Spray contractors treat fields that are too wet, steep or small for a tractor. They need an agricultural spraying quadcopter drone that travels on a pickup, opens by hand at the field's edge and takes a full tank between short flights. Farm machinery dealers sell and repair it, so worn parts must come off with ordinary hand tools.

The wet equipment must come away from the aircraft without tools, for washing or exchange. Droplet size must be adjustable in flight. The machine works in dust, rain and crop chemicals, stands on rough ground and is hosed down every evening. It flies on the packs that contractors already own and charge.

The maker has its own machining, welding and assembly. Its regular suppliers cover sheet metal, plastics, rubber, castings, forgings, springs, gears, wire, timber, coatings, printing and electronics.

| Target or limit | Value |
|---|---|
| Yearly volume | 4,000 |
| Spray liquid | 50 litres, 50 kg |
| Empty mass, with batteries | 46 kg at most |
| Hover with the tank empty | 0.28 h at 6.5 kW |
| Full thrust | at least 1.8 times the loaded weight |
| Spray flow | at least 20 litres a minute |
| Size over the turning blades | 3.2 m at most, each way |
| Folded size | 1.5 × 1.2 × 0.85 m at most |
| Protection of the electronics | IP66 |
| Battery packs to accept | 48 V, 20 Ah, 25 C, 6.7 kg; body 176 × 138 mm, 220 mm deep, with a 24 mm guide groove down each narrow side, a latch recess in one broad side and a two-pole socket under the head |

---

### What 96 kg in the air asks

At the limits the machine weighs 46 + 50 = 96 kg, or 942 N: 235 N a rotor. I size the structure for 540 N a rotor, which covers full thrust. The folded size and the hover power pull against each other, so rotors and folding come first.

| Choice | Taken | Alternative, and why it loses |
|---|---|---|
| Rotor | 1,397 mm | 1,200 mm: ideal loaded hover power is 8.7 kW, against 7.5 kW |
| Arm fold | sideways, about an upright pin | downward: 606 mm of arm lies beyond a pin that is only 543 mm above the ground |
| Packs | two | one: 960 Wh / 6.5 kW = 0.15 h |
| Wet side | its own frame, latched on | tank built into the aircraft: no removal by hand |
| Droplets | spinning discs, set by speed | pressure nozzles: droplet size shifts with flow |
| Pumps | peristaltic | diaphragm: liquid in the valves, and a separate shut-off |

The rotors stand on a square of about 1,466 mm, with some 67 mm between neighbouring blade tips. The front arms fold 130° along the flanks. The rear ones fold 110° and lie outside them.

### Carrying thrust round a folding joint

Each arm is a 40 mm tube in 7075-T6, with a 2 mm wall inside the fold and 1.5 mm outside. At the frame's clamp the moment is 540 N × 741 mm = 400 N m, and 400,000 / 2,161 mm³ = 185 MPa. At the end of the hinge sleeve it is 243 N m, or 144 MPa. The alloy yields at about 460 MPa. A 6.2 mm peg hole inside the clamp, on the tension side, can treble the stress locally; its fatigue life has to be worked out. Carbon tube would save about 0.8 kg in all, but aluminium takes the clamps, rivets and slots without inserts.

The fold pin sees 540 × 0.528 = 285 N m. The sleeve lies in a bored cradle, which takes this moment together with the 8 mm pin. A hinged jaw 50 mm outboard only holds the sleeve in. A cam lever draws it shut with about 2 kN and stops 10° past dead centre, where a sprung plunger bars it.

Two cast shells clamp each pair of arms. Extruded beams, 71 mm high, join front to rear. The beam joint carries 323 N m / 71 mm / 2 pins = 2.3 kN on each 6 mm spring pin, so its screws only clamp.

### Blades that fold and teeter

A blade of about 429 g, with its centre of mass at 267 mm, pulls 0.429 × 0.267 × 251² = 7.2 kN at 2,400 rpm. The lug is 48 × 14 mm round a 16.2 mm eye: 7,200 / 440 mm² = 16 MPa nominal, in structural SMC of about 160 MPa. The peak beside the eye is several times higher, so root fatigue must be tested. The 10 mm shoulder bolt has 46 MPa in double shear.

### Torque at each drive

| Drive | Needs | Has |
|---|---|---|
| Rotor | 16.6 N m at the loaded 249 N; 36 N m at full thrust | 18 rated, 36 peak |
| Disc, 62 mm | 0.183 kg/s × 1,676 rad/s × 0.031² m² = 0.295 N m, plus air drag and friction | 0.30 rated, 0.45 peak |
| Pump | 0.32 N m for the liquid at 1 bar, plus squeezing the tube | 1.3 rated, 2.6 peak |

Rotors are driven directly. Two 6004 bearings carry each shaft, and a circlip under the lower one passes the thrust to it. Their seats are 0.035 mm tight, because an aluminium hub grows about 0.033 mm more than the steel ring when 80 °C warmer.

### A wet side that lifts off

The tank hangs in a welded frame with legs. Two pilot pins stand 29 mm proud of it and the hose nipples 17 mm, so the pins centre the aircraft before the hoses meet. Two toggle latches, rated at 2,500 N, hold an estimated 675 N each.

Each pump's rollers leave 4.2 mm for 5 mm of tube wall. Pinched, the tube is also the shut-off valve.

### Pieces and how they are made

| Pieces | Material | Process, and what it asks |
|---|---|---|
| Cross members, hinge bodies, jaws, motor bases and bells, controller cases, nose bracket, atomiser barrels | A380 | die cast: draft, even walls, machined seats |
| Beams, motor brackets, yokes, levers, grips, tank saddles | 6061-T6 (controller saddles 6063-T6) | extruded, sawn, milled: one constant section |
| Arm tubes; hinge sleeves; propeller clamps | 7075-T6 | drawn tube, sawn; turned; forged and milled |
| Module rails, leg sockets; legs, braces, lance tubes | 6061-T6 | sawn; the first two welded |
| Blades | structural SMC | pressed, with plies unbroken from lug to tip |
| Tank | HDPE | rotomoulded; moulded necks and manifold welded on |
| Tees, feet, handle posts, battery guides, boxes, lance heads, pivot plates | PA6-GF30 | injection moulded: thin walls, ribs |
| Pump housings, feed pieces, discs | PBT-GF30 | injection moulded |
| Nose tray and hood, end guards, motor covers | ASA | injection moulded |
| Motor shafts, lever pins | stainless 420 | machined, hardened, ground |
| Busbars | copper | sawn, drilled, tinned |
| Gaskets | EPDM foam and sheet | die cut |
| Pump bracket; guide straps | 5052-H32 | laser cut and bent; stamped |
| Tank caps; pump rollers | PP; acetal | injection moulded; turned |
| Circuit boards | FR4 | made and soldered by the electronics supplier |

At 4,000 a year, with up to four of a moulded or cast piece in each machine, moulds and dies are worth having. Motor cores, packs, small motors, radar, cameras, antennas, latches, bearings, hoses and fasteners are bought.

### 265 amperes past four hinges

The packs slide between beams 196 mm apart, onto a plug with two busbars. The loaded hover draws about 265 A at 240 N a rotor, or 280 A at the estimated mass, and full thrust about 870 A for seconds; two packs give 1,000 A. Each arm has a pair of 16 mm² leads, which run through the beam and tube and bow round the fold pin. Spray hoses take the same way in the rear arms, then run outside along the lances. Plugs at each controller let it or its motor be changed.

### Assembly and service

1. Weld the module frame; add tank, pumps, legs and hoses.
2. Build the arms with controllers and motors.
3. Join lower cross members, beams and busbar box; lay in arms and leads; close with the upper members.
4. Add handles, antennas and nose. Latch the aircraft on, fit the lances, slide in the packs and add the blades.

Pump covers face aft and come off with three screws. The drain plug brings the strainer out with it. Each disc motor is bonded into the barrel that cools it, and the two are changed together. An M5 bolt across the lance tube holds the barrel, because a bond there would tie the motor to the lance as well. To change them, take off the spray hose, pull the phase plugs, unscrew and lift the controller to unplug the lead, undo the bolt and draw the lead out down the lance.

### Check against the brief

| Target | Verdict |
|---|---|
| 4,000 a year | not costed; the processes suit it |
| 50 litres, 50 kg | volume to be tested by filling |
| 46 kg empty | **missed**: estimated 51.5 kg |
| 0.28 h at 6.5 kW | to be tested; takes 1,820 of the packs' 1,920 Wh |
| 1.8 times loaded weight | 4 × 520 N / (101.5 kg × 9.81) = 2.1 by calculation; thrust to be tested |
| 20 litres a minute | 2 × 550 rpm × about 20 ml = 22; to be tested |
| 3.2 m over the blades | met: 2.86 m |
| Folded size | met: about 1.31 × 1.06 × 0.75 m |
| IP66 | to be tested; dust, rain and hosing on the vented lift motors too |
| Crop chemicals | not shown: EPDM swells in oil-based sprays, so wetted hoses and seals need a soak test or another rubber |
| Rough ground | feet 512 × 654 mm apart, suction hoses only about 40 mm up; tipping and landing shocks to be worked out |
| Packs | body met: 176 mm between beams 196 mm apart, 220 mm deep in 228 mm; latch and plug to be tried on owners' packs |
| Droplets set in flight | by disc speed; range to be tested |
| Wet side off by hand | missed in part: tank and pumps come off, but the lances and their hoses stay on the aircraft |
| Opening by hand | no tools: levers and hand screws; effort on the levers to be measured |
| Worn parts off with hand tools | met for blades, lift motors, pump tubes and, with their barrels, disc motors |

The excess mass is the main fault. It also shortens the loaded hover, under 9 minutes on full packs. The disc motors have 2% in hand at full flow, before drag and friction: they need more rated torque or a lower top speed before release. The lift motors have none at peak torque, but 1.8 times the weight takes only 448 N a rotor, or 31 N m. No catch holds a folded arm, so it needs a strap on the road. The nose hood's barbs engage only about 0.65 mm when the hood sits fully to one side, and its gasket needs a water test. Some mould gates and shut-offs are still to be settled with the toolmaker.

### Loose arms, wet lances, 5.5 kg too many

The model that follows has none of these changes yet:

- A sprung catch must hold each folded arm; its place and strength have to be worked out for road shocks.
- The spray hoses must run whole from pump to disc, in open clips outside the rear arms, and each disc lead needs a sealed hand plug, so that lances and hoses leave with the module. The hoses' bow at the fold has to be worked out.
- The hood's barbs must stand 1 mm further out, if it still springs over them.
- The disc motors must have more rated torque, or a lower top speed; drag and friction have to be measured first.

All four hold up release. So does a question to the buyer: may the machine weigh 51.5 kg empty, plus catches and plugs? If not, everything but the packs must be made lighter, as carbon arm tubes save only 0.8 kg. The model has none of this lightening yet: it is still the machine estimated at 51.5 kg.

design.py (build123d, millimetres) builds the pieces and their assembly, and ends with product, the parts list, where each made piece names the folder of its shop programs. Its other words: bodies: what moves as one, the first standing still; joins: how the copies of a body hold; joints: a tree, each at 0 in the pose drawn; stops: copies that meet at the end of a range; followers: pushed along until they touch; cables: drawn only; order: each copy with the way it comes from, and how far; show: about six seconds of the product at work; carries: the load of its use; yearly: how many are made in a year; spec: the ratings, loads, sizes and flows of such a product; drives: what moves each axis; tools: tool points with their payload; balances: it walks, flies, swims or balances. Part 1 of 5:

FILE: design.py
"""Folding quadcopter crop sprayer: a flight platform latched onto a 50 litre spray module. The nose points to -y."""
import functools
import math

from build123d import *


# ---------------------------------------------------------------- sizes
COARSE = {3: 0.5, 4: 0.7, 5: 0.8, 6: 1, 8: 1.25, 10: 1.5}  # ISO 261 pitches
CLEAR = {3: 3.4, 4: 4.5, 5: 5.5, 6: 6.6, 8: 8.4}  # ISO 273 holes
RIVET_HOLE, BOLT_HOLE = 4.1, 5.2
PRESS, PRESS_BEARING, PRESS_PLASTIC = 0.025, 0.035, 0.05  # interference of pins and rings; a bearing stays tight in aluminium up to 100 C

# Layout. Corners: front left, front right, rear left, rear right.
CORNERS = [(1, -1), (-1, -1), (1, 1), (-1, 1)]
ROOT_X, ROOT_Y, ROOT_Z = 109, 210, 537
ARM_SWEEP, ARM_RISE, ARM_LENGTH, FOLD_TO_MOTOR = 40, 1.25, 818, 528
ROTOR_POSE, TEETER_POSE = (63, 159, 10, 37), (-5, 0, 0, 3.5)
FOLD_RANGE, TEETER_RANGE, LANCE_LEAN, LANCE_RANGE = 130, 6, 13, 100

# Arm tubes. Along an arm x runs outward: from the root, the fold pin or the motor's axis.
TUBE_D, INNER_WALL, OUTER_WALL, SOCKET_D = 40, 2, 1.5, 40.2
INNER_START, INNER_END, OUTER_START, OUTER_END = -8, -48, 24, 34
INNER_LENGTH = ARM_LENGTH - FOLD_TO_MOTOR + INNER_END - INNER_START
ROOT_PEG_X, ROOT_PEG_D = 46, 6.2
LEAD_SLOT_X, LEAD_SLOT, HOSE_SLOT_X, HOSE_SLOT = -196, (46, 22), -58, (42, 20)

# Cross members, about the arm axis; the plan is that of the rear one, from the line through both roots
MEMBER_WALL, MEMBER_DRAFT, MEMBER_IN, MEMBER_OUT = 3, 1.5, -40, 36
MEMBER_RIM, MEMBER_DEPTH, EAR_CORE = {1: 1.7, -1: -0.3}, {1: 36, -1: -45}, {1: 4.9, -1: 3.8}
SEAT_HALF, SEAT_END, SNOUT_END, SNOUT_D = 32, 42, 76, 51
EAR_T, TAB_T, TAB_END, TAB_ROOT = 10, 5, 114, 179
RIB_REACH = (48, SEAT_HALF)  # to either side of the tube
SEAT_EARS, WALL_EAR = [(62, 32), (62, -32), (18, -38)], (88, 42)
EAR_LAND, EAR_HEEL = 11.5, [(6.4, 3), (3, 5.7)]  # ears on a wall bear on a land, those on a snout on a heel outside the screw
EAR_PINCH = 0.15  # the screws (4 N m) squeeze the tube by so much before lands and heels meet
KEEL_T, KEEL_Y, KEEL_DRAINS, WEEP_HOLE = 4, 11, [(13, 16), (30, 16)], 3  # ribs along the tube's seat, and drains for the pockets beside them
TAB_SCREWS_Y = (138, 158)
TAB_PINS_Y, TAB_PIN = (126, 148), (6, 10)  # spring pins carry the rotors' moment into the beams, 2.3 kN each at full thrust
COUPLING_X, COUPLING_Y = 79, 196
COUPLING_THREAD, COUPLING_FLOAT = 16, 14.5  # the nipple tilts in its holder, within this hole of the rail
PILOT_X, PILOT_D, PILOT_HOLE, PILOT_PROUD, PILOT_TAPER = 40, 10, 11, 29, 8  # the pilots centre the platform before the couplings meet
NOSE_SCREWS = [(x, z) for x in (-82, 82) for z in (-35, -18)]
NOSE_THREAD, NOSE_DRILL = 9, 18  # the drill passes through the rib behind the thread
PORT = (26, 11)  # width and half height of the cable port

# Side beams, handles, battery bay
BEAM_W, BEAM_WALL, BEAM_FLANGE, BEAM_RIB, BEAM_HALF = 22, 2, 6, 4, 168
BEAM_TOP, BEAM_BOTTOM = MEMBER_DEPTH[1] - TAB_T, MEMBER_DEPTH[-1] + TAB_T
BEAM_WINDOW = (48, 42, 6)
POST_W, POST_H, POST_WALL, GRIP_D, GRIP_HALF, GRIP_Z, GRIP_THREAD = 28, 117, 3, 25, 88, 100, 16
POST_FOOT, POST_SEAT_DRAFT = 122, 0.6
LIMITER_D, LIMITER_L, LIMITER_FLANGE = 7.5, 3.4, (12, 1)  # steel sleeves take the screws' load through the post's foot
POST_SIDE = [(POST_FOOT, 0), (169, 0), (128, POST_H + 1), (GRIP_HALF, POST_H + 1), (GRIP_HALF, 82), (104, 68)]
BATTERY, BATTERY_Y, BATTERY_SEAT, BATTERY_HEAD = (176, 138, 220), 93, 586, 50
GUIDE_W, GUIDE_H, GUIDE_TONGUE, GUIDE_SCREW, GUIDE_T = 56, 88, (24, 14), 21, 4
BOX_HALF, BOX_W, BOX_DEPTH, BOX_WALL, BOX_EAR, LID_H, LID_COLLAR = 96.5, 42, 58, 2, 3, 9, (10, 6)
FOAM_T, FOAM_SQUEEZED, BREATHER_HOLE = 3, 2, 3  # flat gaskets, free and fitted; the hole under a vent patch
BUSBAR, BUSBAR_Y, BUSBAR_POST, BUSBAR_FOOT, BUSBAR_LUGS, BUSBAR_STEP = (132, 14, 6), 9, 14, -38, 58, 9
LUG_T, LUG_AXIS, LUG_L, FEED_LUG_T, FEED_LUG_X, FEED_FUSE, FUSE_X = 2, 4.5, 24, 1, 27, (18, 8, 7), 69
PLUG_BLADE, PLUG_Y, PLUG_SCREW_X = (52, 10, 35), 11, 22
SLAM_Y, SLAM_RIVET_X, SLAM_BOLT, SLAM_BOLT_Z, SLAM_TRAVEL, SLAM_T = -23, 16, (14, 6), 6, 7, 1.5  # the packs' latches
LATCH_Y, LATCH_Z, LATCH_HOLES, LATCH_REACH, LATCH_T, STRAP_Y = 70, 509, (13, 44), 29.5, 2, -140
CATCH_HOLES, STRAP, STRAP_HOLES = (11, 9), (24, 84, 3), (8, 26)

# Nose, from the foot of the front cross member's face
NOSE_Z, NOSE_FLOOR, NOSE_WALL, NOSE_WALL_H, NOSE_EAR, NOSE_DRAFT = 471, 4, 5, 54, 89, 1
TRAY_PLAN = [(72, -10, 8), (72, -28, 10), (37, -88, 10), (35, -122, 8)]
TRAY_WALL, TRAY_RIM, TRAY_TILT = 2.5, 141, 6
HOOD_WALL, HOOD_SKIRT, HOOD_TILT, HOOD_CROWN, HOOD_CATCH_Y, HOOD_CATCH_X = 2, 131, 11, 12, -104, 45
NOSE_BOARD, NOSE_BOARD_Y, NOSE_BOARD_HOLES, NOSE_BOARD_Z, STANDOFF, DAMPER = (54, 94), -64, (22, 42), 8, 32, 8
POD, POD_AT, POD_FACE, POD_SCREWS = (132, 98, 48), (-158, 48), -45.4, [(-106, 31), (-166, 31)]
POD_EYES, EYE_D, EYE_X, EYE_FLANGE, EYE_SCREW = (36, 73), 23, -22, (37, 32, 3, 1.5), (14.5, 10.5)
RADAR_SCREWS = [(x, y) for x in (-20, 24) for y in (-134, -154)]
SENSOR_Y, SENSOR_SCREW = -64, 29
BOARD_T = 1.6

# Fold hinge, from its pin; the arm swings toward +y
HINGE_START, HINGE_NECK, HINGE_R, HINGE_PAD, FOLD_PIN = -90, 23.5, 28.5, 30, 8
SLEEVE_R, SLEEVE_BORE, SLEEVE_TAIL, SLEEVE_END, SLEEVE_COLLAR, SLEEVE_SLOT = 23, 34, -13, 78, 26, 28
SWING_R, CRADLE_LIP, CRADLE_CAST, CRADLE_END, CHEEK = 23.05, 6, 22.6, -7, 23.4  # the cradle is cast small and bored; the cheeks stay as cast
RING_X, RING_W, RING_R = 50, 24, 29
INNER_RIVET_X, OUTER_RIVET_X = -70, 70.5
LOCK_Z, LOCK_PIN, LOCK_SLOT, JAW_PIVOT_Y, JAW_EYE_Y, LUG_W = 36, 5, 6.6, 0.5, 15, 21
JAW_PIVOT_R, LUG_FOOT = 6.7, (12, 4)  # the cam's relief rounds each lug's foot into the ring
CAM_Y, CAM_R, CAM_THROW, CAM_PAST, BARREL_D, LEVER_W = -13.5, 8.5, 1.5, 10, 10, 26
BARREL_GROUND = BARREL_D - 0.05  # after hardening
BARREL_FLAT, DRAW_BOLT_L, LOCK_SPRING = 3.2, 45, (5.3, 11, 1.2, 1.45)  # DIN 6796 washer: bore, outside, thickness, fitted height (free 1.55)
PLUNGER_AT, PLUNGER_LUG, PLUNGER_PIN, PLUNGER_TRAVEL = (-35, 8), (30, 36), 4, 4.5  # a sprung pin bars the shut lever
BUSH_D = 10

# Speed controller, from its middle on the tube's axis
ESC_X, ESC_L, ESC_W, ESC_WALL = -175, 124, 56, 3.8
ESC_FLOOR, ESC_RIM, ESC_LAND, ESC_CEILING, ESC_ROOF, ESC_FINS = 22, 24, 41, 49, 52, 57
ESC_SIDE_SCREW, SADDLE_RIVET_X, SADDLE_WINDOW, SADDLE_WINDOW_AT, SADDLE_HALF, SADDLE_CHEEK = (33, 33), 52, (82, 22), (0, -2), 22.5, 2
SADDLE_GROOVE, SADDLE_SCREW_X = (30, 5, 0.6), -36
BRIDGE_BOARD, ESC_BOARD_HOLES = (112, 45), [(x, s * y) for x, y in ((-51, 17.5), (40, 7.4)) for s in (-1, 1)]
ESC_BOARD, ESC_BOARD_X, ESC_STACK = (100.5, 45), -5.75, 17  # the two boards face each other
ESC_PAD, ESC_PAD_SIZE, ESC_PAD_X, ESC_THREAD = 0.8, (68, 43), 1.5, 6
LINK_POSTS, LINK_POST_D, STACKER_X, STACKER = [(-42, s * 6.5) for s in (1, -1)], 9, -51.4, (3.4, 13, 4.4)  # plus and minus; width, length and socket's height
ARM_SOCKET_X, ARM_SOCKET, ARM_PINS, DISC_SOCKET_X, DISC_SOCKET, SOCKET_MOUTH = -30, (12, 20, 5), 5, -13, (7, 15, 3), 19
ARM_PIN_HOLE, DISC_PINS, DISC_PIN_HOLE = 4.6, 4.6, 2
POWER_LEAD, DISC_LEAD, THIN_LEAD, SEAL_GRIP = 7.5, 5, 3.5, 0.4  # 16 mm2; 2 x 1.5 mm2 with two signal cores
PHASE_Y, PHASE_Z, PHASE_HOLE = (-14.8, 0, 14.8), 36, 12
PHASE_SOCKET_X, PHASE_SOCKET, PHASE_PIN, PHASE_PLUG = 50, 10, 8, (10.4, 20)
COVER_L, COVER_NECK, COVER_RIVET_X = 19, 32, 26

# Motor bracket and what hangs on it, from the motor's axis
BRACKET_HALF, BRACKET_SIDE, BRACKET_COLUMN, BRACKET_LUG, BRACKET_TOP, BRACKET_WIDE, BRACKET_FLANGE = 28, 26, 20, 13, 68, 37, 4
PINCH_SCREW, PLATE_SCREW_X, GUARD_SCREW, MOTOR_SCREWS = (14, -29), 11, (20, 30), (18, 31)
GUARD, GUARD_Z = (46, 76, 50), 4
COLUMN_FLUTE, COLUMN_FLUTE_Z, COLUMN_FLUTE_DEEP = (24, 22, 5), 46, 0.8
PIVOT_Z, PIVOT_D, PLATE_FACE, PLATE_RIM, PLATE_BOSS = -71, 17, 17, 38, 34
PEG_R, PEG_D, PEG_IN, PEG_OUT = 14.5, 6, 14, 6

# Motor and hub
SPIGOT_D, SPIGOT_H, SPIGOT_DRAIN, BASE_D = 48, 1.5, 5, 126
BEARING, BEARING_Z = (20, 42, 12), (73, 94)  # 6004-2RS, clearance C4 for the tight seat
WAVE_WASHER, WAVE_WASHER_H = (20.3, 27, 0.3), 0.9  # takes up the stack between bell and circlip
STATOR_D, STATOR_BORE, STATOR_Z, STATOR_H, AIR_GAP = 128, 84, 78.5, 27, 0.6
BELL_D, BELL_BORE, BELL_SKIRT, BELL_SEAT, BELL_TOP, BELL_PAD = 141, 135, 71, 112, 114.5, 118
SHAFT_HEAD, SHAFT_END = 24, 68.5
MOTOR_COVER_T, MOTOR_COVER_SCREW_R = 1.8, 62
YOKE_L, YOKE_BASE, YOKE_IN, YOKE_OUT, YOKE_TOP, YOKE_FOOT, YOKE_SCREWS = 34, 123, 13, 20, 168, 33, (10, 27)
TEETER_Z, TEETER_PIN = 157, 8
CLAMP_W, CLAMP_NECK, CLAMP_TOP, CLAMP_BOTTOM, CLAMP_PARTING = 37, 23.8, 1, -32, -13
FORK_GAP, FORK_BACK, BLADE_BOLT, BLADE_BOLT_L = 16, 25.5, 10, 25

# Lance, from its pivot
EYE_R, EYE_BACK, HEAD_D, HEAD_END = 21, -15, 33, -115
LANCE_TUBE, LANCE_TUBE_Z = (27, 1.5), (-85, -182)
BARREL_BOLT_Z, BARREL_BOLT_SEAT, BARREL_BOLT_FACE = -167, 15.5, 12  # a cross bolt on spot faces: the barrel comes off with its motor
BARREL_TOP, BARREL_END, BARREL_OD, BARREL_SOCKET, BARREL_LEAD_IN = -152, -262, 37, 27.2, 0.5
FEED_TOP, FEED_FLOOR, FEED_D, FEED_FLANGE, FEED_BARB, HOSE_HOLDER_Z = -246, -281, 32, 26, 27, -228
FEED_RING, FEED_SPOUT, FEED_INLET_Z, FEED_SOCKET = (4, 6.6), -283.5, -272, (12, 20)  # a ring channel round the shaft
ATOMISER_D, ATOMISER_L, ATOMISER_Z, ATOMISER_SCREW, ATOMISER_SHAFT = 28, 68, -263, 11, 5
ARM_HOSE, HOSE_END = (11, 8), 18
DISC_D, DISC_Z = 62, -291

# Module
RAIL_Z, RAIL_H, RAIL_WALL, RAIL_CORNER, END_RAIL, SIDE_RAIL_W = 472, 40, 2.5, 3, (130, 202), 25
SIDE_RAIL_X = ROOT_X + BEAM_W / 2 - SIDE_RAIL_W / 2
LEG_TOP, LEG_FOOT = (109, END_RAIL[1], RAIL_Z - RAIL_H / 2), (256, 327, 19)
LEG, LEG_SOCKET, BRACE = (30, 1.5), (36, 2.9), (20, 1.5)
LEG_RUN, SOCKET_L, SOCKET_BOLT, TEE_AT = (8, 450), 62, 46, 282  # down the leg
TEE_D, TEE_ENDS, TEE_BOLTS, BRANCH_D, BRANCH_L, BRANCH_SEAT, BRANCH_BOLT = 37, (-24, 59), (48, -14), 27, 50, 22, 39
FOOT_D, FOOT_SLEEVE, FOOT_BOLTS, SKID_ENDS = 38, 93, (80, 37), (-62, 42)
TANK_SCREW_X, TANK_SCREW_Y, SADDLE_L, SADDLE_HOLE = 112, 60, 50, 19
INSERT_D, INSERT_L = 9, 12  # heat-set inserts in blind moulded pockets: the wall stays whole
TANK_SLOT = (7.5, 5.5, 2.5)  # length, width, corner: what is screwed to the tank takes up the moulding's scatter
TANK_SLOT_ACROSS = (TANK_SLOT[1], TANK_SLOT[0], TANK_SLOT[2])
CAP_D, CAP_H, CAP_T, CAP_GASKET, VENT_HOLE = 205, 27, 3, 2.5, 20
NECK_R, NECK_H, NECK_BORE, NECK_FLANGE, NECK_SPIGOT, CAP_GASKET_D = 93, 27, 160, 2.5, 3, (184, 170)
THREAD_LEAD, THREAD_H, THREAD_Z, THREAD_SPAN, CAP_LUGS, LUG_SPAN = 6, 3, 11, (-270, 450), (135, 225, 315, 405), 30
MANIFOLD_D, MANIFOLD_H, MANIFOLD_PORT, MANIFOLD_BARB = 36, 22, (7.5, -13), 40
DRAIN_THREAD, DRAIN_PITCH, DRAIN_END, DRAIN_SEAL = 24, 1.5, -27, 1.5
LEVEL_SENSOR_Y, LEVEL_SENSOR_SCREW = -204, 25  # over the sump
HOSE, HOSE_LOOP_Z = (13, 10), (48, 72)

# Pump, from the back of its housing
PUMP_X, PUMP_Y, PUMP_Z, PUMP_DEPTH, PUMP_WALL, PUMP_SHEET, BEND_R = 48, 66, 174, 44, 3, 2.5, 4
TRACK_R, PUMP_SILL, PUMP_TUBE, PUMP_TUBE_R, PUMP_TUBE_END, PUMP_MIDDLE = 40, 42, (18, 13), 31, 54, 24.5
ROLLER_D, ROLLER_L, ROLLER_R, ROLLER_PIN, CARRIER_T, PIN_FLOOR = 20, 27.4, 25.8, 6, 4.5, 1  # a roller squeezes the tube's two walls by 15%
PUMP_COVER_SCREWS, PUMP_MOTOR_R, PUMP_SHAFT = [(32, 32), (-32, 32), (0, -47)], 17.5, 8
PUMP_BRACKET_SCREWS, ROLLER_BEARING = [(0, 82), (40, 128), (-40, 128)], (8.9, 15, 5)  # 696-2RS: inner ring, outside, width
HUB_BOX, HUB_Z, HUB_SCREW_X, HUB_BOARD, HUB_BOARD_HOLES, HUB_BOARD_Z = (96, 64, 32), 272, 57, (84, 52), (37, 21), 19
HUB_SOCKETS, HUB_BREATHER = {"left pump": (-23, -13), "right pump": (23, -13), "service": (-23, 13), "aircraft": (0, 13), "level sensor": (23, 13)}, (0, -13)
HUB_COLLAR, HUB_WALL = 11, 2.5

# Blade, from its bolt: rows of (distance, leading edge, trailing edge, rise, thickness, pitch angle)
PROPELLER_D, BLADE_BOLT_R = 1397, 50
BLADE_ROOT_R, BLADE_ROOT_T, BLADE_NECK = 24, 14, 24  # the lug in the fork
BLADE_SHANK = 75  # inboard of here the aerofoil fills out toward the lug's section
ROOT_BUSH_D = 16  # bonded into the eye
BLADE_ROWS = [(22, 23, -23, 0, 13, 0), (48, 24, -30, 2, 12, 7), (76, 27, -47, 4.5, 10.2, 13), (108, 31, -62, 7, 8.8, 16), (150, 32, -63, 10.5, 7.8, 17), (220, 30, -58, 16, 6.7, 16.5),
              (300, 28, -51, 22.5, 5.8, 15.5), (390, 25, -44, 30, 4.9, 14), (480, 22, -37, 38, 4, 12.5), (560, 18, -31, 45, 3.2, 11), (610, 10, -27, 49, 2.6, 10),
              (PROPELLER_D / 2 - BLADE_BOLT_R, -9, -25, 51, 2, 9.5)]  # a pair lifts 240 N at 1640 rpm and 16 N m, 520 N at 2400
BLADE_EDGE = 1.2  # thickness at the trailing edge

# Tank: lobes bounded by facets. A facet is a line (view, from, to) in the "front" (x, z) or "side" (y, z) view,
# with the tank on its left. Facets and plans are mirrored in x.
TANK_WALL, TANK_PARTING, TANK_DRAFT = 3, 325, 1.5
TANK_DECK, TANK_SEAT, TANK_BACK, TANK_NOSE = 400, 452, 176, -280
WELL_HALF, WELL_FLOOR, PUMP_ROOF, SUMP_FLOOR = 95, 358, 224, 80
NOTCH_FLOOR, LABEL, LABEL_Z = 408, (80, 84, 14), 298
MOTOR_BAY_HALF, MOTOR_BAY_Y, MOTOR_BAY_ROOF = 75, -22, 201
FILLER_X, FILLER_D, FILLER_TOP, FILLER_MOUTH = 295, 190, 414, 166
OUTLET_Y, OUTLET_D = -122, 21
WING_FACETS = [("front", (1, TANK_DECK), (0, TANK_DECK)), ("front", (0, 186), (1, 186)), ("front", (165, 201), (416, 300))]
WING_PLAN = [(190, -200, 45), (418, -52, 80), (418, 52, 80), (190, 200, 45)]
NOSE_FACETS = [("front", (1, 430), (0, 430)), ("front", (122, 345), (82, 430)), ("front", (0, 110), (1, 110)), ("front", (40, 110), (122, 146)), ("side", (-228, 430), (TANK_NOSE, 348))]
NOSE_PLAN = [(88, TANK_NOSE, 26), (126, -226, 30), (126, 56, 26)]
SHOULDER_FACETS = [("front", (1, TANK_SEAT), (0, TANK_SEAT)), ("front", (0, 365), (1, 365)), ("front", (184, TANK_DECK), (134, TANK_SEAT)),
                   ("side", (-96, TANK_SEAT), (-135, TANK_DECK)), ("side", (135, TANK_DECK), (96, TANK_SEAT))]
SUMP_FACETS = [("front", (1, 150), (0, 150)), ("front", (0, SUMP_FLOOR), (1, SUMP_FLOOR)), ("front", (26, SUMP_FLOOR), (38, 120)),
               ("side", (-250, 120), (-222, SUMP_FLOOR)), ("side", (-96, SUMP_FLOOR), (-70, 120))]


# ---------------------------------------------------------------- features
# A feature runs along an axis from a to b. It has its size at a, and narrows toward b by its draft.
# Across the axis, places are (y, z) for "x", (x, z) for "y" and (x, y) for "z".
CUT, KEEP = Mode.SUBTRACT, Mode.INTERSECT
MIDDLE = [(0, 0)]
SIDES = (1, -1)


def polar(radius, angle, centre=(0, 0)):
    return centre[0] + radius * math.cos(math.radians(angle)), centre[1] + radius * math.sin(math.radians(angle))


def slope(angle):
    return math.tan(math.radians(angle))


def pair(u, v):
    return [(u, v), (-u, v)]


def four(u, v):
    return pair(u, v) + pair(u, -v)


def ring(radius, count, start=0):
    return [polar(radius, start + 360 * k / count) for k in range(count)]


def mirrored(half):
    """An outline from its right half."""
    return [*half, *((-p[0], *p[1:]) for p in reversed(half) if p[0])]


def outline(corners, inset=0):
    """A sketch through corners (u, v) or (u, v, radius)."""
    with BuildSketch(mode=Mode.PRIVATE) as sketch:
        with BuildLine():
            Polyline(*[c[:2] for c in corners], close=True)
        make_face()
        for u, v, radius in (c for c in corners if len(c) > 2):
            fillet(sketch.vertices().sort_by_distance((u, v, 0))[0], radius)
        if inset:
            offset(amount=-inset)
    return sketch.sketch


def raised(sketch, a, b, at, axis, draft, edge, mode):
    """Extrudes a sketch, rounds the edges of its far end, and patterns it."""
    plane, way = {"x": (Plane.YZ, 1), "y": (Plane.XZ, -1), "z": (Plane.XY, 1)}[axis]
    toward = plane.z_dir * math.copysign(1, way * (b - a))
    face = plane.offset(way * a).location * sketch.face()
    solid = extrude(face, abs(b - a), toward, mode=Mode.PRIVATE).solid()
    if draft:
        solid = solid.draft([f for f in solid.faces() if abs(f.normal_at().dot(toward)) < 0.5], Plane(face.center(), z_dir=toward), draft)
    if edge:
        solid = solid.fillet(edge, solid.faces().sort_by(Axis((0, 0, 0), toward))[-1].edges())
    add([Pos(plane.x_dir * u + plane.y_dir * v) * solid for u, v in at], mode=mode)


def prism(corners, a, b, at=MIDDLE, axis="z", draft=0, edge=0, inset=0, mode=Mode.ADD):
    raised(outline(corners, inset), a, b, at, axis, draft, edge, mode)


def slab(width, height, radius, a, b, at=MIDDLE, axis="z", draft=0, edge=0, mode=Mode.ADD):
    with BuildSketch(mode=Mode.PRIVATE) as sketch:
        RectangleRounded(width, height, radius) if radius else Rectangle(width, height)
    raised(sketch.sketch, a, b, at, axis, draft, edge, mode)


def boss(d, a, b, at=MIDDLE, axis="z", draft=0, edge=0, mode=Mode.ADD):
    with BuildSketch(mode=Mode.PRIVATE) as sketch:
        Circle(d / 2)
    raised(sketch.sketch, a, b, at, axis, draft, edge, mode)


pocket = functools.partial(slab, mode=CUT)
hole = functools.partial(boss, mode=CUT)


def turned(profile, at=MIDDLE, axis="z", mode=Mode.ADD):
    """Revolves a profile of (radius, place along the axis) or (radius, place, corner radius)."""
    u, v, along = (Vector(w) for w in {"x": ((0, 1, 0), (0, 0, 1), (1, 0, 0)), "y": ((1, 0, 0), (0, 0, 1), (0, 1, 0)), "z": ((1, 0, 0), (0, 1, 0), (0, 0, 1))}[axis])
    face = Plane((0, 0, 0), x_dir=u, z_dir=u.cross(along)).location * outline(profile).face()
    solid = revolve(face, Axis((0, 0, 0), along), mode=Mode.PRIVATE).solid()
    add([Pos(u * p + v * q) * solid for p, q in at], mode=mode)


def slot(length, width, a, b, at=MIDDLE, axis="z"):
    with BuildSketch(mode=Mode.PRIVATE) as sketch:
        SlotOverall(length, width)
    raised(sketch.sketch, a, b, at, axis, 0, 0, CUT)


def tapped(d, a, b, at=MIDDLE, axis="z"):
    """A blind thread, drilled three pitches deeper."""
    hole(d, a, b, at, axis)
    hole(d - COARSE[d], a, b + math.copysign(3 * COARSE[d], b - a), at, axis)


def pipe(d, wall, a, b, axis="z"):
    boss(d, a, b, axis=axis)
    hole(d - 2 * wall, a, b, axis=axis)


def hose(d, bore, corners, radius):
    """Sweeps a hose along a path in the plane x = 0, through corners (y, z)."""
    with BuildLine(Plane.YZ, mode=Mode.PRIVATE) as line:
        FilletPolyline(*corners, radius=radius)
    path = Wire(line.line.edges())
    with BuildSketch(Plane(path @ 0, z_dir=path % 0), mode=Mode.PRIVATE) as section:
        Circle(d / 2)
        Circle(bore / 2, mode=CUT)
    sweep(section.sketch, path)


# ---------------------------------------------------------------- centre frame
def on_seat(along, across):
    """A place in the cross member's plan, from its distances along and across the arm."""
    return polar(across, ARM_SWEEP + 90, polar(along, ARM_SWEEP, (ROOT_X, 0)))


MEMBER_SCREWS = [p for x, y in [*(on_seat(*e) for e in SEAT_EARS), WALL_EAR] for p in pair(x, y)]
WALL_SCREWS = MEMBER_SCREWS[4:]
MEMBER_DRAINS = [p for along, across in KEEL_DRAINS for s in SIDES for p in pair(*on_seat(along, s * across))]
TAB_SCREWS, TAB_PINS = ([p for y in rows for p in pair(ROOT_X, y - ROOT_Y)] for rows in (TAB_SCREWS_Y, TAB_PINS_Y))
MEMBER_PILOT = [(PILOT_X, END_RAIL[1] - ROOT_Y)]
MEMBER_PLAN = mirrored([(115, MEMBER_IN, 6), (*on_seat(SEAT_END, -SEAT_HALF), 8), (*on_seat(SEAT_END, SEAT_HALF), 8), (102, MEMBER_OUT, 6)])
SEAT = Pos(ROOT_X, 0) * Rot(Z=ARM_SWEEP)


def both(shape):
    return [shape, shape.mirror(Plane.YZ)]


def member_openings(side):
    """Where the arm tubes, the side beams and the cables enter a shell."""
    with BuildPart(mode=Mode.PRIVATE) as bore:
        boss(TUBE_D, INNER_START - 2, SNOUT_END + 5, axis="x")
    with BuildPart(mode=Mode.PRIVATE) as notches:
        slab(BEAM_W + 5.5, 70, 3, MEMBER_RIM[side], MEMBER_DEPTH[side] - side * TAB_T, pair(ROOT_X, MEMBER_IN - 27), draft=3)
        prism([(-PORT[0] / 2 - 1, -side), (PORT[0] / 2 + 1, -side), (PORT[0] / 2, side * PORT[1], 4), (-PORT[0] / 2, side * PORT[1], 4)], MEMBER_OUT - 6, MEMBER_OUT + 1, axis="y")
    return [*both(SEAT * Rot(Y=-ARM_RISE) * bore.part), *notches.solids()]


@functools.cache
def member_casting(side):
    """One shell of a cross member: side 1 is the upper one. The shells stand 2 mm apart and clamp the arm tubes."""
    rim, depth = MEMBER_RIM[side], MEMBER_DEPTH[side]
    floor = depth - side * MEMBER_WALL
    openings = member_openings(side)
    with BuildPart() as snout:
        turned([(0, SEAT_END - 6), (SNOUT_D / 2, SEAT_END - 6), (SNOUT_D / 2, SNOUT_END - 1, 1.5), (15, SNOUT_END + 1), (0, SNOUT_END + 1)], axis="x")
    with BuildPart() as saddle:  # a rib from wall to wall under the tube's end, parted for the antenna's lead; two keels tie it to the snout, two webs to the walls
        for s, reach in zip(SIDES, RIB_REACH):
            slab(5, reach, 0, floor + side, rim + side, [(-3, s * (reach / 2 + 3))], draft=MEMBER_DRAFT)
        slab(SEAT_END + 3, KEEL_T, 0, floor + side, side * KEEL_Y, [((SEAT_END - 3) / 2, s * KEEL_Y) for s in SIDES], draft=MEMBER_DRAFT)
        slab(KEEL_T, SEAT_HALF - KEEL_Y, 0, floor + side, rim + side, [(SEAT_EARS[2][0], s * (SEAT_HALF + KEEL_Y) / 2) for s in SIDES], draft=MEMBER_DRAFT)
    with BuildPart() as room:
        prism(MEMBER_PLAN, rim, floor, draft=MEMBER_DRAFT, edge=2, inset=MEMBER_WALL)
        add(both(SEAT * saddle.part), mode=CUT)
        slab(44, 44, 8, floor + side, depth - side * TAB_T, pair(ROOT_X + 3, MEMBER_IN + 10), draft=30, mode=CUT)  # pads spread the tabs' load into the floor
    with BuildPart() as ears:
        for along, across in SEAT_EARS:
            slab(15, 23, 6, rim, rim + side * EAR_T, [(along, across - math.copysign(5.5, across))], draft=3)
        if side > 0:
            for along, across in SEAT_EARS[:2]:
                prism(mirrored([(u, math.copysign(v, across)) for u, v in EAR_HEEL]), rim, MEMBER_RIM[-1] + EAR_PINCH, [(along, across)], draft=5)
    with BuildPart() as member:
        prism(MEMBER_PLAN, rim, depth, draft=MEMBER_DRAFT, edge=5)
        half_snout = (SEAT * Rot(Y=-ARM_RISE) * snout.part).split(Plane.XY.offset(rim), Keep.TOP if side > 0 else Keep.BOTTOM)
        add(both(half_snout))
        add([s for ear in ears.solids() for s in both(SEAT * ear)])
        slab(15, 17, 6, rim, rim + side * EAR_T, pair(WALL_EAR[0], WALL_EAR[1] - 2.5), draft=3)
        slab(BEAM_W - 0.5, TAB_ROOT - TAB_END, 4, depth - side * TAB_T, depth, pair(ROOT_X, (TAB_END + TAB_ROOT) / 2 - ROOT_Y), draft=3)
        add(room.part, mode=CUT)
        add(openings, mode=CUT)
        if side > 0:
            boss(EAR_LAND, rim, MEMBER_RIM[-1] + EAR_PINCH, WALL_SCREWS, draft=5)
        boss(EAR_CORE[side], MEMBER_RIM[-1], rim + side * (EAR_T - 2), MEMBER_SCREWS, draft=2, mode=CUT)  # cores the ears for the drill
        if side < 0:
            boss(4.4, rim, rim - 7, [p for along, across in SEAT_EARS[:2] for p in pair(*on_seat(along, across - math.copysign(7.5, across)))], draft=2, mode=CUT)  # and their roots
            boss(ROOT_PEG_D, -21, -16, pair(*on_seat(ROOT_PEG_X + 19 * slope(ARM_RISE), 0)), draft=4)  # keys the tube
            slab(12, 6, 2, floor - 1, -6, pair(NOSE_SCREWS[0][0], MEMBER_OUT - 4.5), draft=MEMBER_DRAFT)
    return member.part


def make_upper_cross_member():
    with BuildPart() as member:
        add(member_casting(1))
        hole(CLEAR[5], MEMBER_RIM[-1], MEMBER_RIM[1] + EAR_T, MEMBER_SCREWS)
        hole(CLEAR[5], BEAM_TOP, MEMBER_DEPTH[1], TAB_SCREWS)
        hole(TAB_PIN[0], BEAM_TOP, MEMBER_DEPTH[1], TAB_PINS)
        hole(RIVET_HOLE, BEAM_TOP, MEMBER_DEPTH[1], pair(SLAM_RIVET_X, SLAM_Y))
        hole(10, BEAM_TOP - 6, MEMBER_DEPTH[1], ANTENNAS)
    return member.part


def make_lower_cross_member():
    with BuildPart() as member:
        add(member_casting(-1))
        hole(5, 0, MEMBER_RIM[-1] - EAR_T, MEMBER_SCREWS)
        hole(CLEAR[5], BEAM_BOTTOM, MEMBER_DEPTH[-1], TAB_SCREWS)
        hole(TAB_PIN[0], BEAM_BOTTOM, MEMBER_DEPTH[-1], TAB_PINS)
        hole(PILOT_HOLE, BEAM_BOTTOM, MEMBER_DEPTH[-1], MEMBER_PILOT)
        hole(COUPLING_THREAD, BEAM_BOTTOM, MEMBER_DEPTH[-1], pair(COUPLING_X, COUPLING_Y - ROOT_Y))
        hole(WEEP_HOLE, BEAM_BOTTOM, MEMBER_DEPTH[-1], MEMBER_DRAINS)
        hole(5, MEMBER_OUT, MEMBER_OUT - NOSE_THREAD, NOSE_SCREWS, "y")
        hole(5 - COARSE[5], MEMBER_OUT, MEMBER_OUT - NOSE_DRILL, NOSE_SCREWS, "y")
    return member.part


ANTENNAS = pair(*on_seat(7, 0))
BEAM_SECTION = mirrored([(BEAM_W / 2, BEAM_BOTTOM, 2), (BEAM_W / 2, BEAM_TOP, 2)])
BEAM_SCREWS, BEAM_PINS = ([(0, s * y) for s in SIDES for y in rows] for rows in (TAB_SCREWS_Y, TAB_PINS_Y))
GUIDE_Z = BATTERY_SEAT - GUIDE_H / 2
GUIDE_SCREWS = [(s * BATTERY_Y + t * GUIDE_SCREW, GUIDE_Z - ROOT_Z) for s in SIDES for t in SIDES]
BEAM_ROOM = mirrored([(BEAM_W / 2 - BEAM_WALL, BEAM_BOTTOM + BEAM_FLANGE, 2), (BEAM_W / 2 - BEAM_WALL, BEAM_TOP - BEAM_FLANGE, 2)])
GUIDE_RIB = [(wall - BEAM_W / 2, GUIDE_Z - ROOT_Z + z) for wall, z in ((BEAM_WALL, 6), (BEAM_RIB, 4), (BEAM_RIB, -4), (BEAM_WALL, -6))]  # takes the guides' screws
BEAM_VOID = BEAM_ROOM[:3] + GUIDE_RIB + BEAM_ROOM[3:]
LATCH_RIVETS = [(LATCH_Y, LATCH_Z + h - ROOT_Z) for h in LATCH_HOLES]


def make_side_beam():
    with BuildPart() as beam:
        prism(BEAM_SECTION, -BEAM_HALF, BEAM_HALF, axis="y")
        prism(BEAM_VOID, -BEAM_HALF, BEAM_HALF, axis="y", mode=CUT)
        hole(5, BEAM_BOTTOM, BEAM_TOP, BEAM_SCREWS)
        hole(TAB_PIN[0], BEAM_BOTTOM, BEAM_TOP, BEAM_PINS)
        hole(5, 0, BEAM_TOP)
        pocket(*BEAM_WINDOW, -BEAM_W, 0, axis="x")
        hole(4, -BEAM_W, 0, GUIDE_SCREWS, "x")
        hole(RIVET_HOLE, BEAM_W, 0, LATCH_RIVETS, "x")
    return beam.part


def make_handle_post():
    face = mirrored([(POST_W / 2, -5), (POST_W / 2, POST_H + 0.5, 13)])
    room = [(POST_FOOT + 2, POST_WALL + 1), (180, POST_WALL), (180, POST_H), (GRIP_HALF + POST_WALL, POST_H), (GRIP_HALF + POST_WALL, 83.5), (106.5, 70)]
    with BuildPart() as hollow:
        prism(face, 170, GRIP_HALF, axis="y", draft=1, inset=POST_WALL)
        prism(room, -POST_W, POST_W, axis="x", mode=KEEP)
    with BuildPart() as post:
        prism(face, 170, GRIP_HALF, axis="y", draft=1)
        prism(POST_SIDE, -POST_W, POST_W, axis="x", mode=KEEP)
        add(hollow.part, mode=CUT)
        pocket(14, 4, 0, 170, TAB_SCREWS_Y[0] - 7, [(0, POST_WALL + 2)], "y", draft=POST_SEAT_DRAFT)  # a seat for the screws
        hole(LIMITER_D - PRESS_PLASTIC, 0, POST_WALL + 1, [(0, y) for y in TAB_SCREWS_Y])
        hole(CLEAR[6], GRIP_HALF, GRIP_HALF + POST_WALL, [(0, GRIP_Z)], "y")
    return post.part


def grip_section():
    """A tube with a screw port on three spokes."""
    with BuildSketch(mode=Mode.PRIVATE) as section:
        Circle(GRIP_D / 2)
        Circle(GRIP_D / 2 - 1.5, mode=CUT)
        with PolarLocations(7.5, 3):
            Rectangle(8, 1.5)
        Circle(4.8)
        Circle(2.5, mode=CUT)
    return section.sketch


def make_handle_grip():
    with BuildPart() as grip:
        extrude(grip_section(), GRIP_HALF, both=True)
        for end in SIDES:
            hole(6, end * GRIP_HALF, end * (GRIP_HALF - GRIP_THREAD))
    return grip.part


def make_battery_guide():
    wide, high = GUIDE_TONGUE
    with BuildPart() as guide:
        slab(GUIDE_W, GUIDE_H - 30, 6, 0, GUIDE_T, draft=2)
        slab(wide, GUIDE_H, 6, 0, high, draft=1, edge=3)
        pocket(wide - 5, GUIDE_H - 5, 3.5, 0, high - 2.5, draft=1, edge=1)
        hole(CLEAR[4], 0, GUIDE_T, pair(GUIDE_SCREW, 0))
    return guide.part


BOX_WINDOW, BOX_Z = (30, 38, 5), ROOT_Z + BEAM_TOP
BUSBAR_TOPS = [ROOT_Z + pole * BUSBAR_STEP - LUG_T for pole in SIDES]
BOX_RIM, PLUG_BLADES = (2 * ROOT_X + 18, BOX_W + 1, 5), [(0, s * PLUG_Y) for s in SIDES]
BOX_BREATHER = [(-FUSE_X, BUSBAR_Y)]


def make_busbar_box():
    """A wall parts the two poles along their whole length; each bar is screwed to a boss."""
    floor = BOX_WALL - BOX_DEPTH
    with BuildPart() as box:
        slab(2 * BOX_HALF, BOX_W, 5, 0, -BOX_DEPTH, draft=1, edge=3.5)
        slab(*BOX_RIM, 0, BOX_EAR, draft=2)
        pocket(2 * (BOX_HALF - BOX_WALL), BOX_W - 2 * BOX_WALL, 3, BOX_EAR, floor, draft=1, edge=1.5)
        slab(2 * (BUSBAR_LUGS + LUG_L), 2.2, 0, floor - 1, floor + 38, draft=0.6)
        for pole, top in zip(SIDES, BUSBAR_TOPS):
            foot, seat = [(pole * BUSBAR_FOOT, pole * BUSBAR_Y)], top - BUSBAR[2] - BOX_Z
            boss(7, floor - 1, seat, foot, draft=1)
            hole(2.4, seat, max(seat - 12, floor), foot)
            slab(2.2, 14, 0, floor - 1, seat, [(0, pole * 7)], draft=0.6)  # takes the packs' push
        for end in SIDES:
            pocket(*BOX_WINDOW, end * BOX_HALF, end * (BOX_HALF - 6), [(0, -BEAM_TOP)], "x", draft=2)
        hole(CLEAR[5], 0, BOX_EAR, pair(ROOT_X, 0))
        hole(BREATHER_HOLE, -BOX_DEPTH, floor, BOX_BREATHER)
    return box.part


def make_busbar_lid():
    """It presses the gasket onto the box's rim and the plug's flange, as far as its collars let it."""
    dome, domes = 62, pair(BOX_HALF - 31, 0)
    with BuildPart() as lid:
        slab(*BOX_RIM, 0, BOX_EAR, draft=2)
        slab(dome, BOX_W - 2, 5, 0, LID_H, domes, draft=2, edge=3)
        pocket(dome - 5, BOX_W - 7, 2.5, 0, LID_H - 3, domes, draft=2, edge=1)
        pocket(PLUG_BLADE[0] + 0.8, PLUG_BLADE[1] + 0.8, 3, 0, BOX_EAR, PLUG_BLADES, draft=2)
        for collar, x, screw in zip(LID_COLLAR, (ROOT_X, PLUG_SCREW_X), (5, 3)):
            boss(collar, 0, -FOAM_SQUEEZED, pair(x, 0), draft=3)
            hole(CLEAR[screw], -FOAM_SQUEEZED, BOX_EAR, pair(x, 0))
    return lid.part


def make_lid_gasket():
    with BuildPart() as gasket:
        slab(*BOX_RIM, 0, FOAM_T)
        pocket(*PLUG_BLADE[:2], 3, 0, FOAM_T, PLUG_BLADES)
        for collar, x in zip(LID_COLLAR, (ROOT_X, PLUG_SCREW_X)):
            hole(collar, 0, FOAM_T, pair(x, 0))
    return gasket.part


def make_busbar():
    """Two screws hold it to the plug's two posts of its pole, and a third to the box."""
    length, width, thick = BUSBAR
    with BuildPart() as bar:
        slab(length, width, 0, 0, thick)
        hole(CLEAR[8], 0, thick, pair(BUSBAR_POST, 0))
        hole(CLEAR[3], 0, thick, [(BUSBAR_FOOT, 0)])
        hole(6, 0, thick, pair(BUSBAR_LUGS, 0))
        hole(5, 0, thick, [(FEED_LUG_X, 0)])
    return bar.part


STRAP_OUTLINE = mirrored([(STRAP[0] / 2, 0, 4), (STRAP[0] / 2, STRAP[1] - 22, 10), (7, STRAP[1], 5)])
STRAP_WINDOW = mirrored([(5, 40, 4), (5, 68, 4)])


def make_guide_strap():
    """Leads the platform onto the module."""
    with BuildPart() as strap:
        prism(STRAP_OUTLINE, 0, STRAP[2])
        prism(STRAP_WINDOW, 0, STRAP[2], mode=CUT)
        hole(RIVET_HOLE + 0.1, 0, STRAP[2], [(0, h) for h in STRAP_HOLES])
    return strap.part


# ---------------------------------------------------------------- nose
NOSE_BOARD_SCREWS = [(x, NOSE_BOARD_Y + y) for x, y in four(*NOSE_BOARD_HOLES)]
BACK_HOLES, TRAY_BREATHER = [(x, ROOT_Z + z - NOSE_Z) for x, z in NOSE_SCREWS], (-55, -24)
NOSE_BACK = (ROOT_Z + MEMBER_RIM[-1] - NOSE_Z + NOSE_FLOOR) * slope(MEMBER_DRAFT)  # the back wall lies on the cross member's drafted face
TROUGH_PLAN = [(76, NOSE_BACK), (76, -29, 14), (41, -89, 14), (41, -168, 9), (-14, -168, 7), (-26, -179, 7), (POD_FACE, -179, 7), (POD_FACE, -81.5, 14), (-76, -29, 14), (-76, NOSE_BACK)]
TROUGH_ROOM = [(71, NOSE_BACK - NOSE_WALL, 3), (71, -27.7, 9), (36, -87.7, 19), (36, -190), (POD_FACE + NOSE_WALL, -190), (POD_FACE + NOSE_WALL, -80.2, 19), (-71, -27.7, 9), (-71, NOSE_BACK - NOSE_WALL, 3)]


def nose_wall(z):
    """The bracket's walls thin upward: how far their inner face stands from the foot of the outer one."""
    return NOSE_WALL - z * slope(NOSE_DRAFT)


@functools.cache
def nose_casting():
    """A trough: its side walls carry the radar's weight into the back wall, so that the nose rings far above the blades' 80 Hz."""
    high = NOSE_WALL_H
    with BuildPart() as bracket:
        prism(TROUGH_PLAN, -NOSE_FLOOR, high, draft=MEMBER_DRAFT)
        prism(TROUGH_ROOM, 0, high, draft=-NOSE_DRAFT, mode=CUT)
        with BuildPart(mode=Mode.PRIVATE) as ears:
            prism([(NOSE_BACK, -NOSE_FLOOR), (NOSE_BACK - (high + NOSE_FLOOR) * slope(MEMBER_DRAFT), high), (NOSE_BACK - nose_wall(high), high), (NOSE_BACK - nose_wall(-NOSE_FLOOR), -NOSE_FLOOR)],
                  -2 * NOSE_EAR, 2 * NOSE_EAR, axis="x")
            prism(mirrored([(NOSE_EAR + 1.5, -NOSE_FLOOR), (NOSE_EAR, high, 5)]), -10, 10, axis="y", mode=KEEP)
        add(ears.part)
        prism([(-40, high + 1), (-100, 38), (-190, 38), (-190, high + 1)], -NOSE_EAR, 0, axis="x", mode=CUT)
        prism([(-40, high + 1), (-100, 25), (-170, 6), (-170, high + 1)], 0, NOSE_EAR, axis="x", mode=CUT)
        prism(mirrored([(24, high - 8, 6), (34, high + 1)]), -10, 10, axis="y", mode=CUT)  # the cables' way
    return bracket.part


def make_nose_bracket():
    with BuildPart() as bracket:
        add(nose_casting())
        hole(CLEAR[5], -NOSE_WALL, NOSE_BACK, BACK_HOLES, "y")
        hole(CLEAR[3] + 0.2, POD_FACE, POD_FACE + NOSE_WALL, POD_SCREWS, "x")
        hole(CLEAR[3], -NOSE_FLOOR, 0, [*NOSE_BOARD_SCREWS, TRAY_BREATHER])
        hole(CLEAR[4], -NOSE_FLOOR, 0, RADAR_SCREWS)
        hole(4, -NOSE_FLOOR, 0, pair(SENSOR_SCREW, SENSOR_Y))
    return bracket.part


def tilted(height, angle):
    """A plane that falls toward the nose."""
    return Plane((0, 0, height), x_dir=(1, 0, 0), z_dir=(0, -slope(angle), 1))


TRAY_PORTS = {"back": (28, 24, 6), "front": (22, 14, 5)}
TRAY_PORT_Z, TRAY_BARB_X = ROOT_Z - NOSE_Z, 35.7
BARB_WIDE, BARB_BASE, BARB_H, BARB_PROUD, BARB_RAMP = 10, 5, 4, 2, 25  # the barbs reach further into the hood's catches than the hood can shift
HOOD_CATCH_Z, BACK_CATCH_Z = (TRAY_RIM + y * slope(TRAY_TILT) - 6 for y in (HOOD_CATCH_Y, TRAY_PLAN[0][1]))

def make_nose_tray():
    plan, sunk = mirrored(TRAY_PLAN), BARB_BASE / 2 - BARB_PROUD
    with BuildPart() as tray:
        prism(plan, TRAY_RIM, 0, draft=1, edge=4)
        for side in SIDES:  # barbs for the hood
            slab(BARB_BASE, BARB_WIDE, 0, HOOD_CATCH_Z, HOOD_CATCH_Z + BARB_H, [(side * (TRAY_BARB_X - sunk), HOOD_CATCH_Y)], draft=BARB_RAMP)
        slab(BARB_WIDE, BARB_BASE, 0, BACK_CATCH_Z, BACK_CATCH_Z + BARB_H, pair(HOOD_CATCH_X, TRAY_PLAN[0][1] - sunk), draft=BARB_RAMP)
        prism(plan, TRAY_RIM, TRAY_WALL, draft=1, edge=1.5, inset=TRAY_WALL, mode=CUT)
        split(bisect_by=tilted(TRAY_RIM, TRAY_TILT), keep=Keep.BOTTOM)
        boss(7, 1, NOSE_BOARD_Z, NOSE_BOARD_SCREWS, draft=1)
        hole(CLEAR[3], 0, NOSE_BOARD_Z, NOSE_BOARD_SCREWS)
        hole(5.5, 0, 1.2, pair(SENSOR_SCREW, SENSOR_Y), draft=5)  # room for the tips of the sensor's screws
        hole(BREATHER_HOLE, 0, TRAY_WALL, [TRAY_BREATHER])
        pocket(*TRAY_PORTS["back"], TRAY_PLAN[0][1], TRAY_PLAN[0][1] - 7, [(0, TRAY_PORT_Z)], "y", draft=2)
        pocket(*TRAY_PORTS["front"], TRAY_PLAN[-1][1], TRAY_PLAN[-1][1] + 7, [(0, TRAY_PORT_Z + 8)], "y", draft=2)
    return tray.part


HOOD_PLAN = mirrored([(72.4, -9.6, 7), (72.4, -29, 9), (37.2, -90, 14), (35.3, -122.3, 7)])
HOOD_CATCH, HOOD_LAND = (12, 5, 1), 2.9  # the land presses the gasket onto the tray's rim
BACK_CATCHES = pair(HOOD_CATCH_X, BACK_CATCH_Z + HOOD_CATCH[1] / 2)
HOOD_WINDOW, HOOD_WINDOW_Y = mirrored([(29, 100), (27, 123, 5)]), (-130, -118)


def hood_body(wall):
    """The hood's outside, or with a wall the room under it: a skirt, a chamfered shoulder and a flat crown."""
    with BuildPart(mode=Mode.PRIVATE) as body:
        shoulder = TRAY_RIM + FOAM_SQUEEZED
        skirt = [(TRAY_RIM - 30, wall - HOOD_WALL - 0.7), (shoulder, wall - HOOD_WALL)]
        crown = [(shoulder, HOOD_LAND if wall else -HOOD_WALL), (TRAY_RIM + HOOD_CROWN - wall, 3.5 + wall * 0.6)]
        shear = Matrix([[1, 0, 0, 0], [0, 1, 0, 0], [0, slope(TRAY_TILT), 1, 0], [0, 0, 0, 1]])
        for rows in (skirt, crown):
            loft([(Pos(Z=z) * outline(HOOD_PLAN, inset).face()).transform_geometry(shear) for z, inset in rows], ruled=True)
    return body.part


def make_nose_hood():
    with BuildPart() as hood:
        add(hood_body(0))
        add(hood_body(HOOD_WALL), mode=CUT)
        split(bisect_by=tilted(HOOD_SKIRT, HOOD_TILT), keep=Keep.TOP)
        prism(HOOD_WINDOW, *HOOD_WINDOW_Y, axis="y", mode=CUT)
        pocket(*HOOD_CATCH, -50, 50, [(HOOD_CATCH_Y, HOOD_CATCH_Z + HOOD_CATCH[1] / 2)], "x")
        pocket(*HOOD_CATCH, -12, 0, BACK_CATCHES, "y")
    return hood.part


def make_hood_gasket():
    rim = mirrored([(x - 0.2, y / math.cos(math.radians(TRAY_TILT)), radius) for x, y, radius in TRAY_PLAN])
    with BuildPart() as gasket:
        prism(rim, 0, FOAM_T)
        prism(rim, 0, FOAM_T, inset=5, mode=CUT)
    return gasket.part


POD_FINS = [(-32, 56), (-23, 72), (-14, 84), (-5, 90), (4, 92), (13, 90), (22, 84), (31, 70)]  # height and length
POD_EYE_HOLES, POD_FRONT = [(EYE_X, z - POD_AT[1]) for z in POD_EYES], -POD[0] / 2 - 0.5
BEZEL_HOLES = [(x + u, z + side * v) for (x, z), side in zip(POD_EYE_HOLES, (-1, 1)) for u, v in pair(*EYE_SCREW)]
BEZEL, BEZEL_AT = (39, 71), (EYE_X, sum(POD_EYES) / 2 - POD_AT[1])
POD_OUTLINE = [(POD[0] / 2, -POD[1] / 2 - 8, 12), (POD[0] / 2, POD[1] / 2, 24), (-POD[0] / 2, POD[1] / 2, 8), (-POD[0] / 2, -32, 8), (-24, -POD[1] / 2 - 8, 12)]


def make_camera_pod():
    """A finned shell, open toward the radar; its origin is the middle of its rim."""
    deep, wall = POD[2], 2.5
    posts = [(y - POD_AT[0], z - POD_AT[1]) for y, z in POD_SCREWS]
    with BuildPart() as pod:
        prism(POD_OUTLINE, 0, -deep, axis="x", draft=1.5, edge=5)
        for z, length in POD_FINS:
            slab(length, 2.4, 1, 1 - deep, -deep - 6, [(10, z)], "x", draft=3)
        slab(*BEZEL, 4, POD_FRONT + 3.2, POD_FRONT, [BEZEL_AT], "y", draft=5)
        prism(POD_OUTLINE, 0, wall - deep, axis="x", draft=1.5, edge=2.5, inset=wall, mode=CUT)
        boss(7, 1 - deep, 0, posts, "x", draft=0.6)
        boss(2.55, 0, -22, posts, "x", draft=0.5, mode=CUT)
        boss(3.4, -deep, -25, posts, "x", draft=0.6, mode=CUT)  # the posts are cored from both ends
        hole(EYE_D, POD_FRONT, POD_FRONT + 7, POD_EYE_HOLES, "y")
        hole(2.4, POD_FRONT, POD_FRONT + 7, BEZEL_HOLES, "y")
    return pod.part


# ---------------------------------------------------------------- arms
def make_inner_tube():
    end = INNER_START + INNER_LENGTH
    with BuildPart() as tube:
        pipe(TUBE_D, INNER_WALL, INNER_START, end, "x")
        hole(ROOT_PEG_D, 0, -TUBE_D, [(ROOT_PEG_X, 0)])
        hole(RIVET_HOLE, -TUBE_D, TUBE_D, [(end - INNER_END + INNER_RIVET_X, 0)], "y")
    return tube.part


SADDLE_RIVETS = [(ESC_X + s * SADDLE_RIVET_X, 0) for s in SIDES]
COVER_RIVET = (ESC_X + ESC_L / 2 + COVER_RIVET_X, 0)


def make_outer_tube():
    with BuildPart() as tube:
        pipe(TUBE_D, OUTER_WALL, OUTER_START - FOLD_TO_MOTOR, OUTER_END, "x")
        slot(*LEAD_SLOT, 0, TUBE_D, [(LEAD_SLOT_X, 0)])
        slot(*HOSE_SLOT, 0, -TUBE_D, [(HOSE_SLOT_X, 0)])
        hole(RIVET_HOLE, -TUBE_D, TUBE_D, [(OUTER_RIVET_X - FOLD_TO_MOTOR, 0), *SADDLE_RIVETS], "y")
        hole(BOLT_HOLE, -TUBE_D, TUBE_D, pair(PLATE_SCREW_X, 0), "y")
        hole(RIVET_HOLE, 0, -TUBE_D, [COVER_RIVET])
    return tube.part


def swing_room():
    """What the sleeve sweeps as it folds, drafted toward the open side. Its back stops the folded arm."""
    far, back = 110, (-SWING_R / math.sin(math.radians(FOLD_RANGE)), 0)
    with BuildPart(mode=Mode.PRIVATE) as room:
        with BuildSketch(Plane.YZ.offset(-far)):
            Circle(CRADLE_CAST)
            lip = (-1, CHEEK)
            Polygon((lip[0], -lip[1]), (far, -lip[1] - far * slope(1.5)), (far, lip[1] + far * slope(1.5)), lip, align=None)
        extrude(amount=2 * far)
        prism(mirrored([(12, 13, 6), (22, CRADLE_LIP, 6), (far, CRADLE_LIP), (far, far)]), -50, 50)  # the open side
        prism([back, polar(far, -87, back), (far, -far), (far, far), polar(far, FOLD_RANGE, back)], -50, 50, mode=KEEP)
    return room.part


HINGE_CORE = [(0, -10), (17.7, -10), (19.6, HINGE_START)]
CAM_SEATS = [(CAM_Y, s * LOCK_Z) for s in SIDES]
PLUNGER_HOLES = [(PLUNGER_AT[0], s * PLUNGER_AT[1]) for s in SIDES]
CAM_RELIEFS = [(CAM_Y - 0.4, s * (LOCK_Z - CAM_THROW - 0.1)) for s in SIDES]  # the cam dips as it opens


@functools.cache
def hinge_casting():
    """The same above and below, so that it serves left and right arms."""
    end = RING_X + RING_W / 2
    ear = (LUG_W - LOCK_SLOT) / 2
    with BuildPart() as body:
        turned([(HINGE_NECK, HINGE_START, 1), (HINGE_NECK, -58, 8), (HINGE_R - 2.3, -46, 20), (HINGE_R, -4, 60), (HINGE_R, RING_X - 15), (RING_R, RING_X - 12), (RING_R, end - 0.6), (22, end), (0, end),
                *HINGE_CORE], axis="x")
        for side in SIDES:
            boss(24, side * 20, side * HINGE_PAD, draft=6, edge=1)
            slab(ear + 0.6, 12.4, 1.5, side * 24, side * (LOCK_Z + 5.5), [(RING_X + s * (LOCK_SLOT + ear) / 2, 0.2) for s in SIDES], draft=1.5, edge=1)
            slab(ear + 0.6, LUG_FOOT[0], 1.5, side * 24, side * (LOCK_Z - LUG_FOOT[1]), [(RING_X + s * (LOCK_SLOT + ear) / 2, -LUG_FOOT[0] / 2) for s in SIDES], draft=1.5)
            slab(PLUNGER_LUG[1] - PLUNGER_LUG[0], 18, 1.5, 0, side * 13.5, [(sum(PLUNGER_LUG) / 2, PLUNGER_AT[0] + 3)], draft=1.5, edge=1)
        add(swing_room(), mode=CUT)
    return body.part


def make_hinge_body():
    with BuildPart() as body:
        add(hinge_casting())
        turned([(0, HINGE_START), (SOCKET_D / 2 + 0.5, HINGE_START), (SOCKET_D / 2, HINGE_START + 0.5), (SOCKET_D / 2, INNER_END), (0, INNER_END)], axis="x", mode=CUT)
        hole(2 * SWING_R, RING_X + RING_W, CRADLE_END, axis="x")
        hole(6, *PLUNGER_LUG, PLUNGER_HOLES, "x")
        hole(FOLD_PIN, -HINGE_PAD, HINGE_PAD)
        hole(RIVET_HOLE, -TUBE_D, TUBE_D, [(INNER_RIVET_X, 0)], "y")
        hole(LOCK_PIN - PRESS, RING_X - RING_W, RING_X + RING_W, [(JAW_PIVOT_Y, s * LOCK_Z) for s in SIDES], "x")
        for seats in (CAM_SEATS, CAM_RELIEFS):
            hole(2 * CAM_R, RING_X - RING_W, RING_X + RING_W, seats, "x")
    return body.part


SLEEVE_SHOULDER, SLEEVE_TAIL_R, SLEEVE_SLOT_END = RING_X + RING_W / 2 + 1, math.sqrt(SLEEVE_R**2 - SLEEVE_TAIL**2), OUTER_START - 2


def make_hinge_sleeve():
    collar, tail_r = SLEEVE_SHOULDER, SLEEVE_TAIL_R
    with BuildPart() as sleeve:
        with BuildSketch():
            with BuildLine():
                RadiusArc((SLEEVE_TAIL, tail_r), (0, SLEEVE_R), SLEEVE_R)
                Polyline((0, SLEEVE_R), (collar, SLEEVE_R), (collar, SLEEVE_COLLAR), (SLEEVE_END - 2, SLEEVE_COLLAR), (SLEEVE_END, SLEEVE_COLLAR - 2), (SLEEVE_END, SOCKET_D / 2 + 0.5),
                         (SLEEVE_END - 0.5, SOCKET_D / 2), (OUTER_START, SOCKET_D / 2), (OUTER_START, SLEEVE_BORE / 2), (SLEEVE_TAIL, SLEEVE_BORE / 2), (SLEEVE_TAIL, tail_r))
            make_face()
        revolve(axis=Axis.X)
        slot(2 * (SLEEVE_SLOT_END + 20), SLEEVE_SLOT, -TUBE_D, TUBE_D, [(-20, 0)], "y")  # the cables' way as the arm folds
        hole(BUSH_D, -TUBE_D, TUBE_D)
        hole(RIVET_HOLE, -TUBE_D, TUBE_D, [(OUTER_RIVET_X, 0)], "y")
    return sleeve.part


JAW_GAP = CRADLE_LIP + 1.5
JAW_FORK = (LOCK_SLOT + 0.8, 30, 0, LOCK_Z + 7, LOCK_Z - 7, [(0, JAW_EYE_Y)])
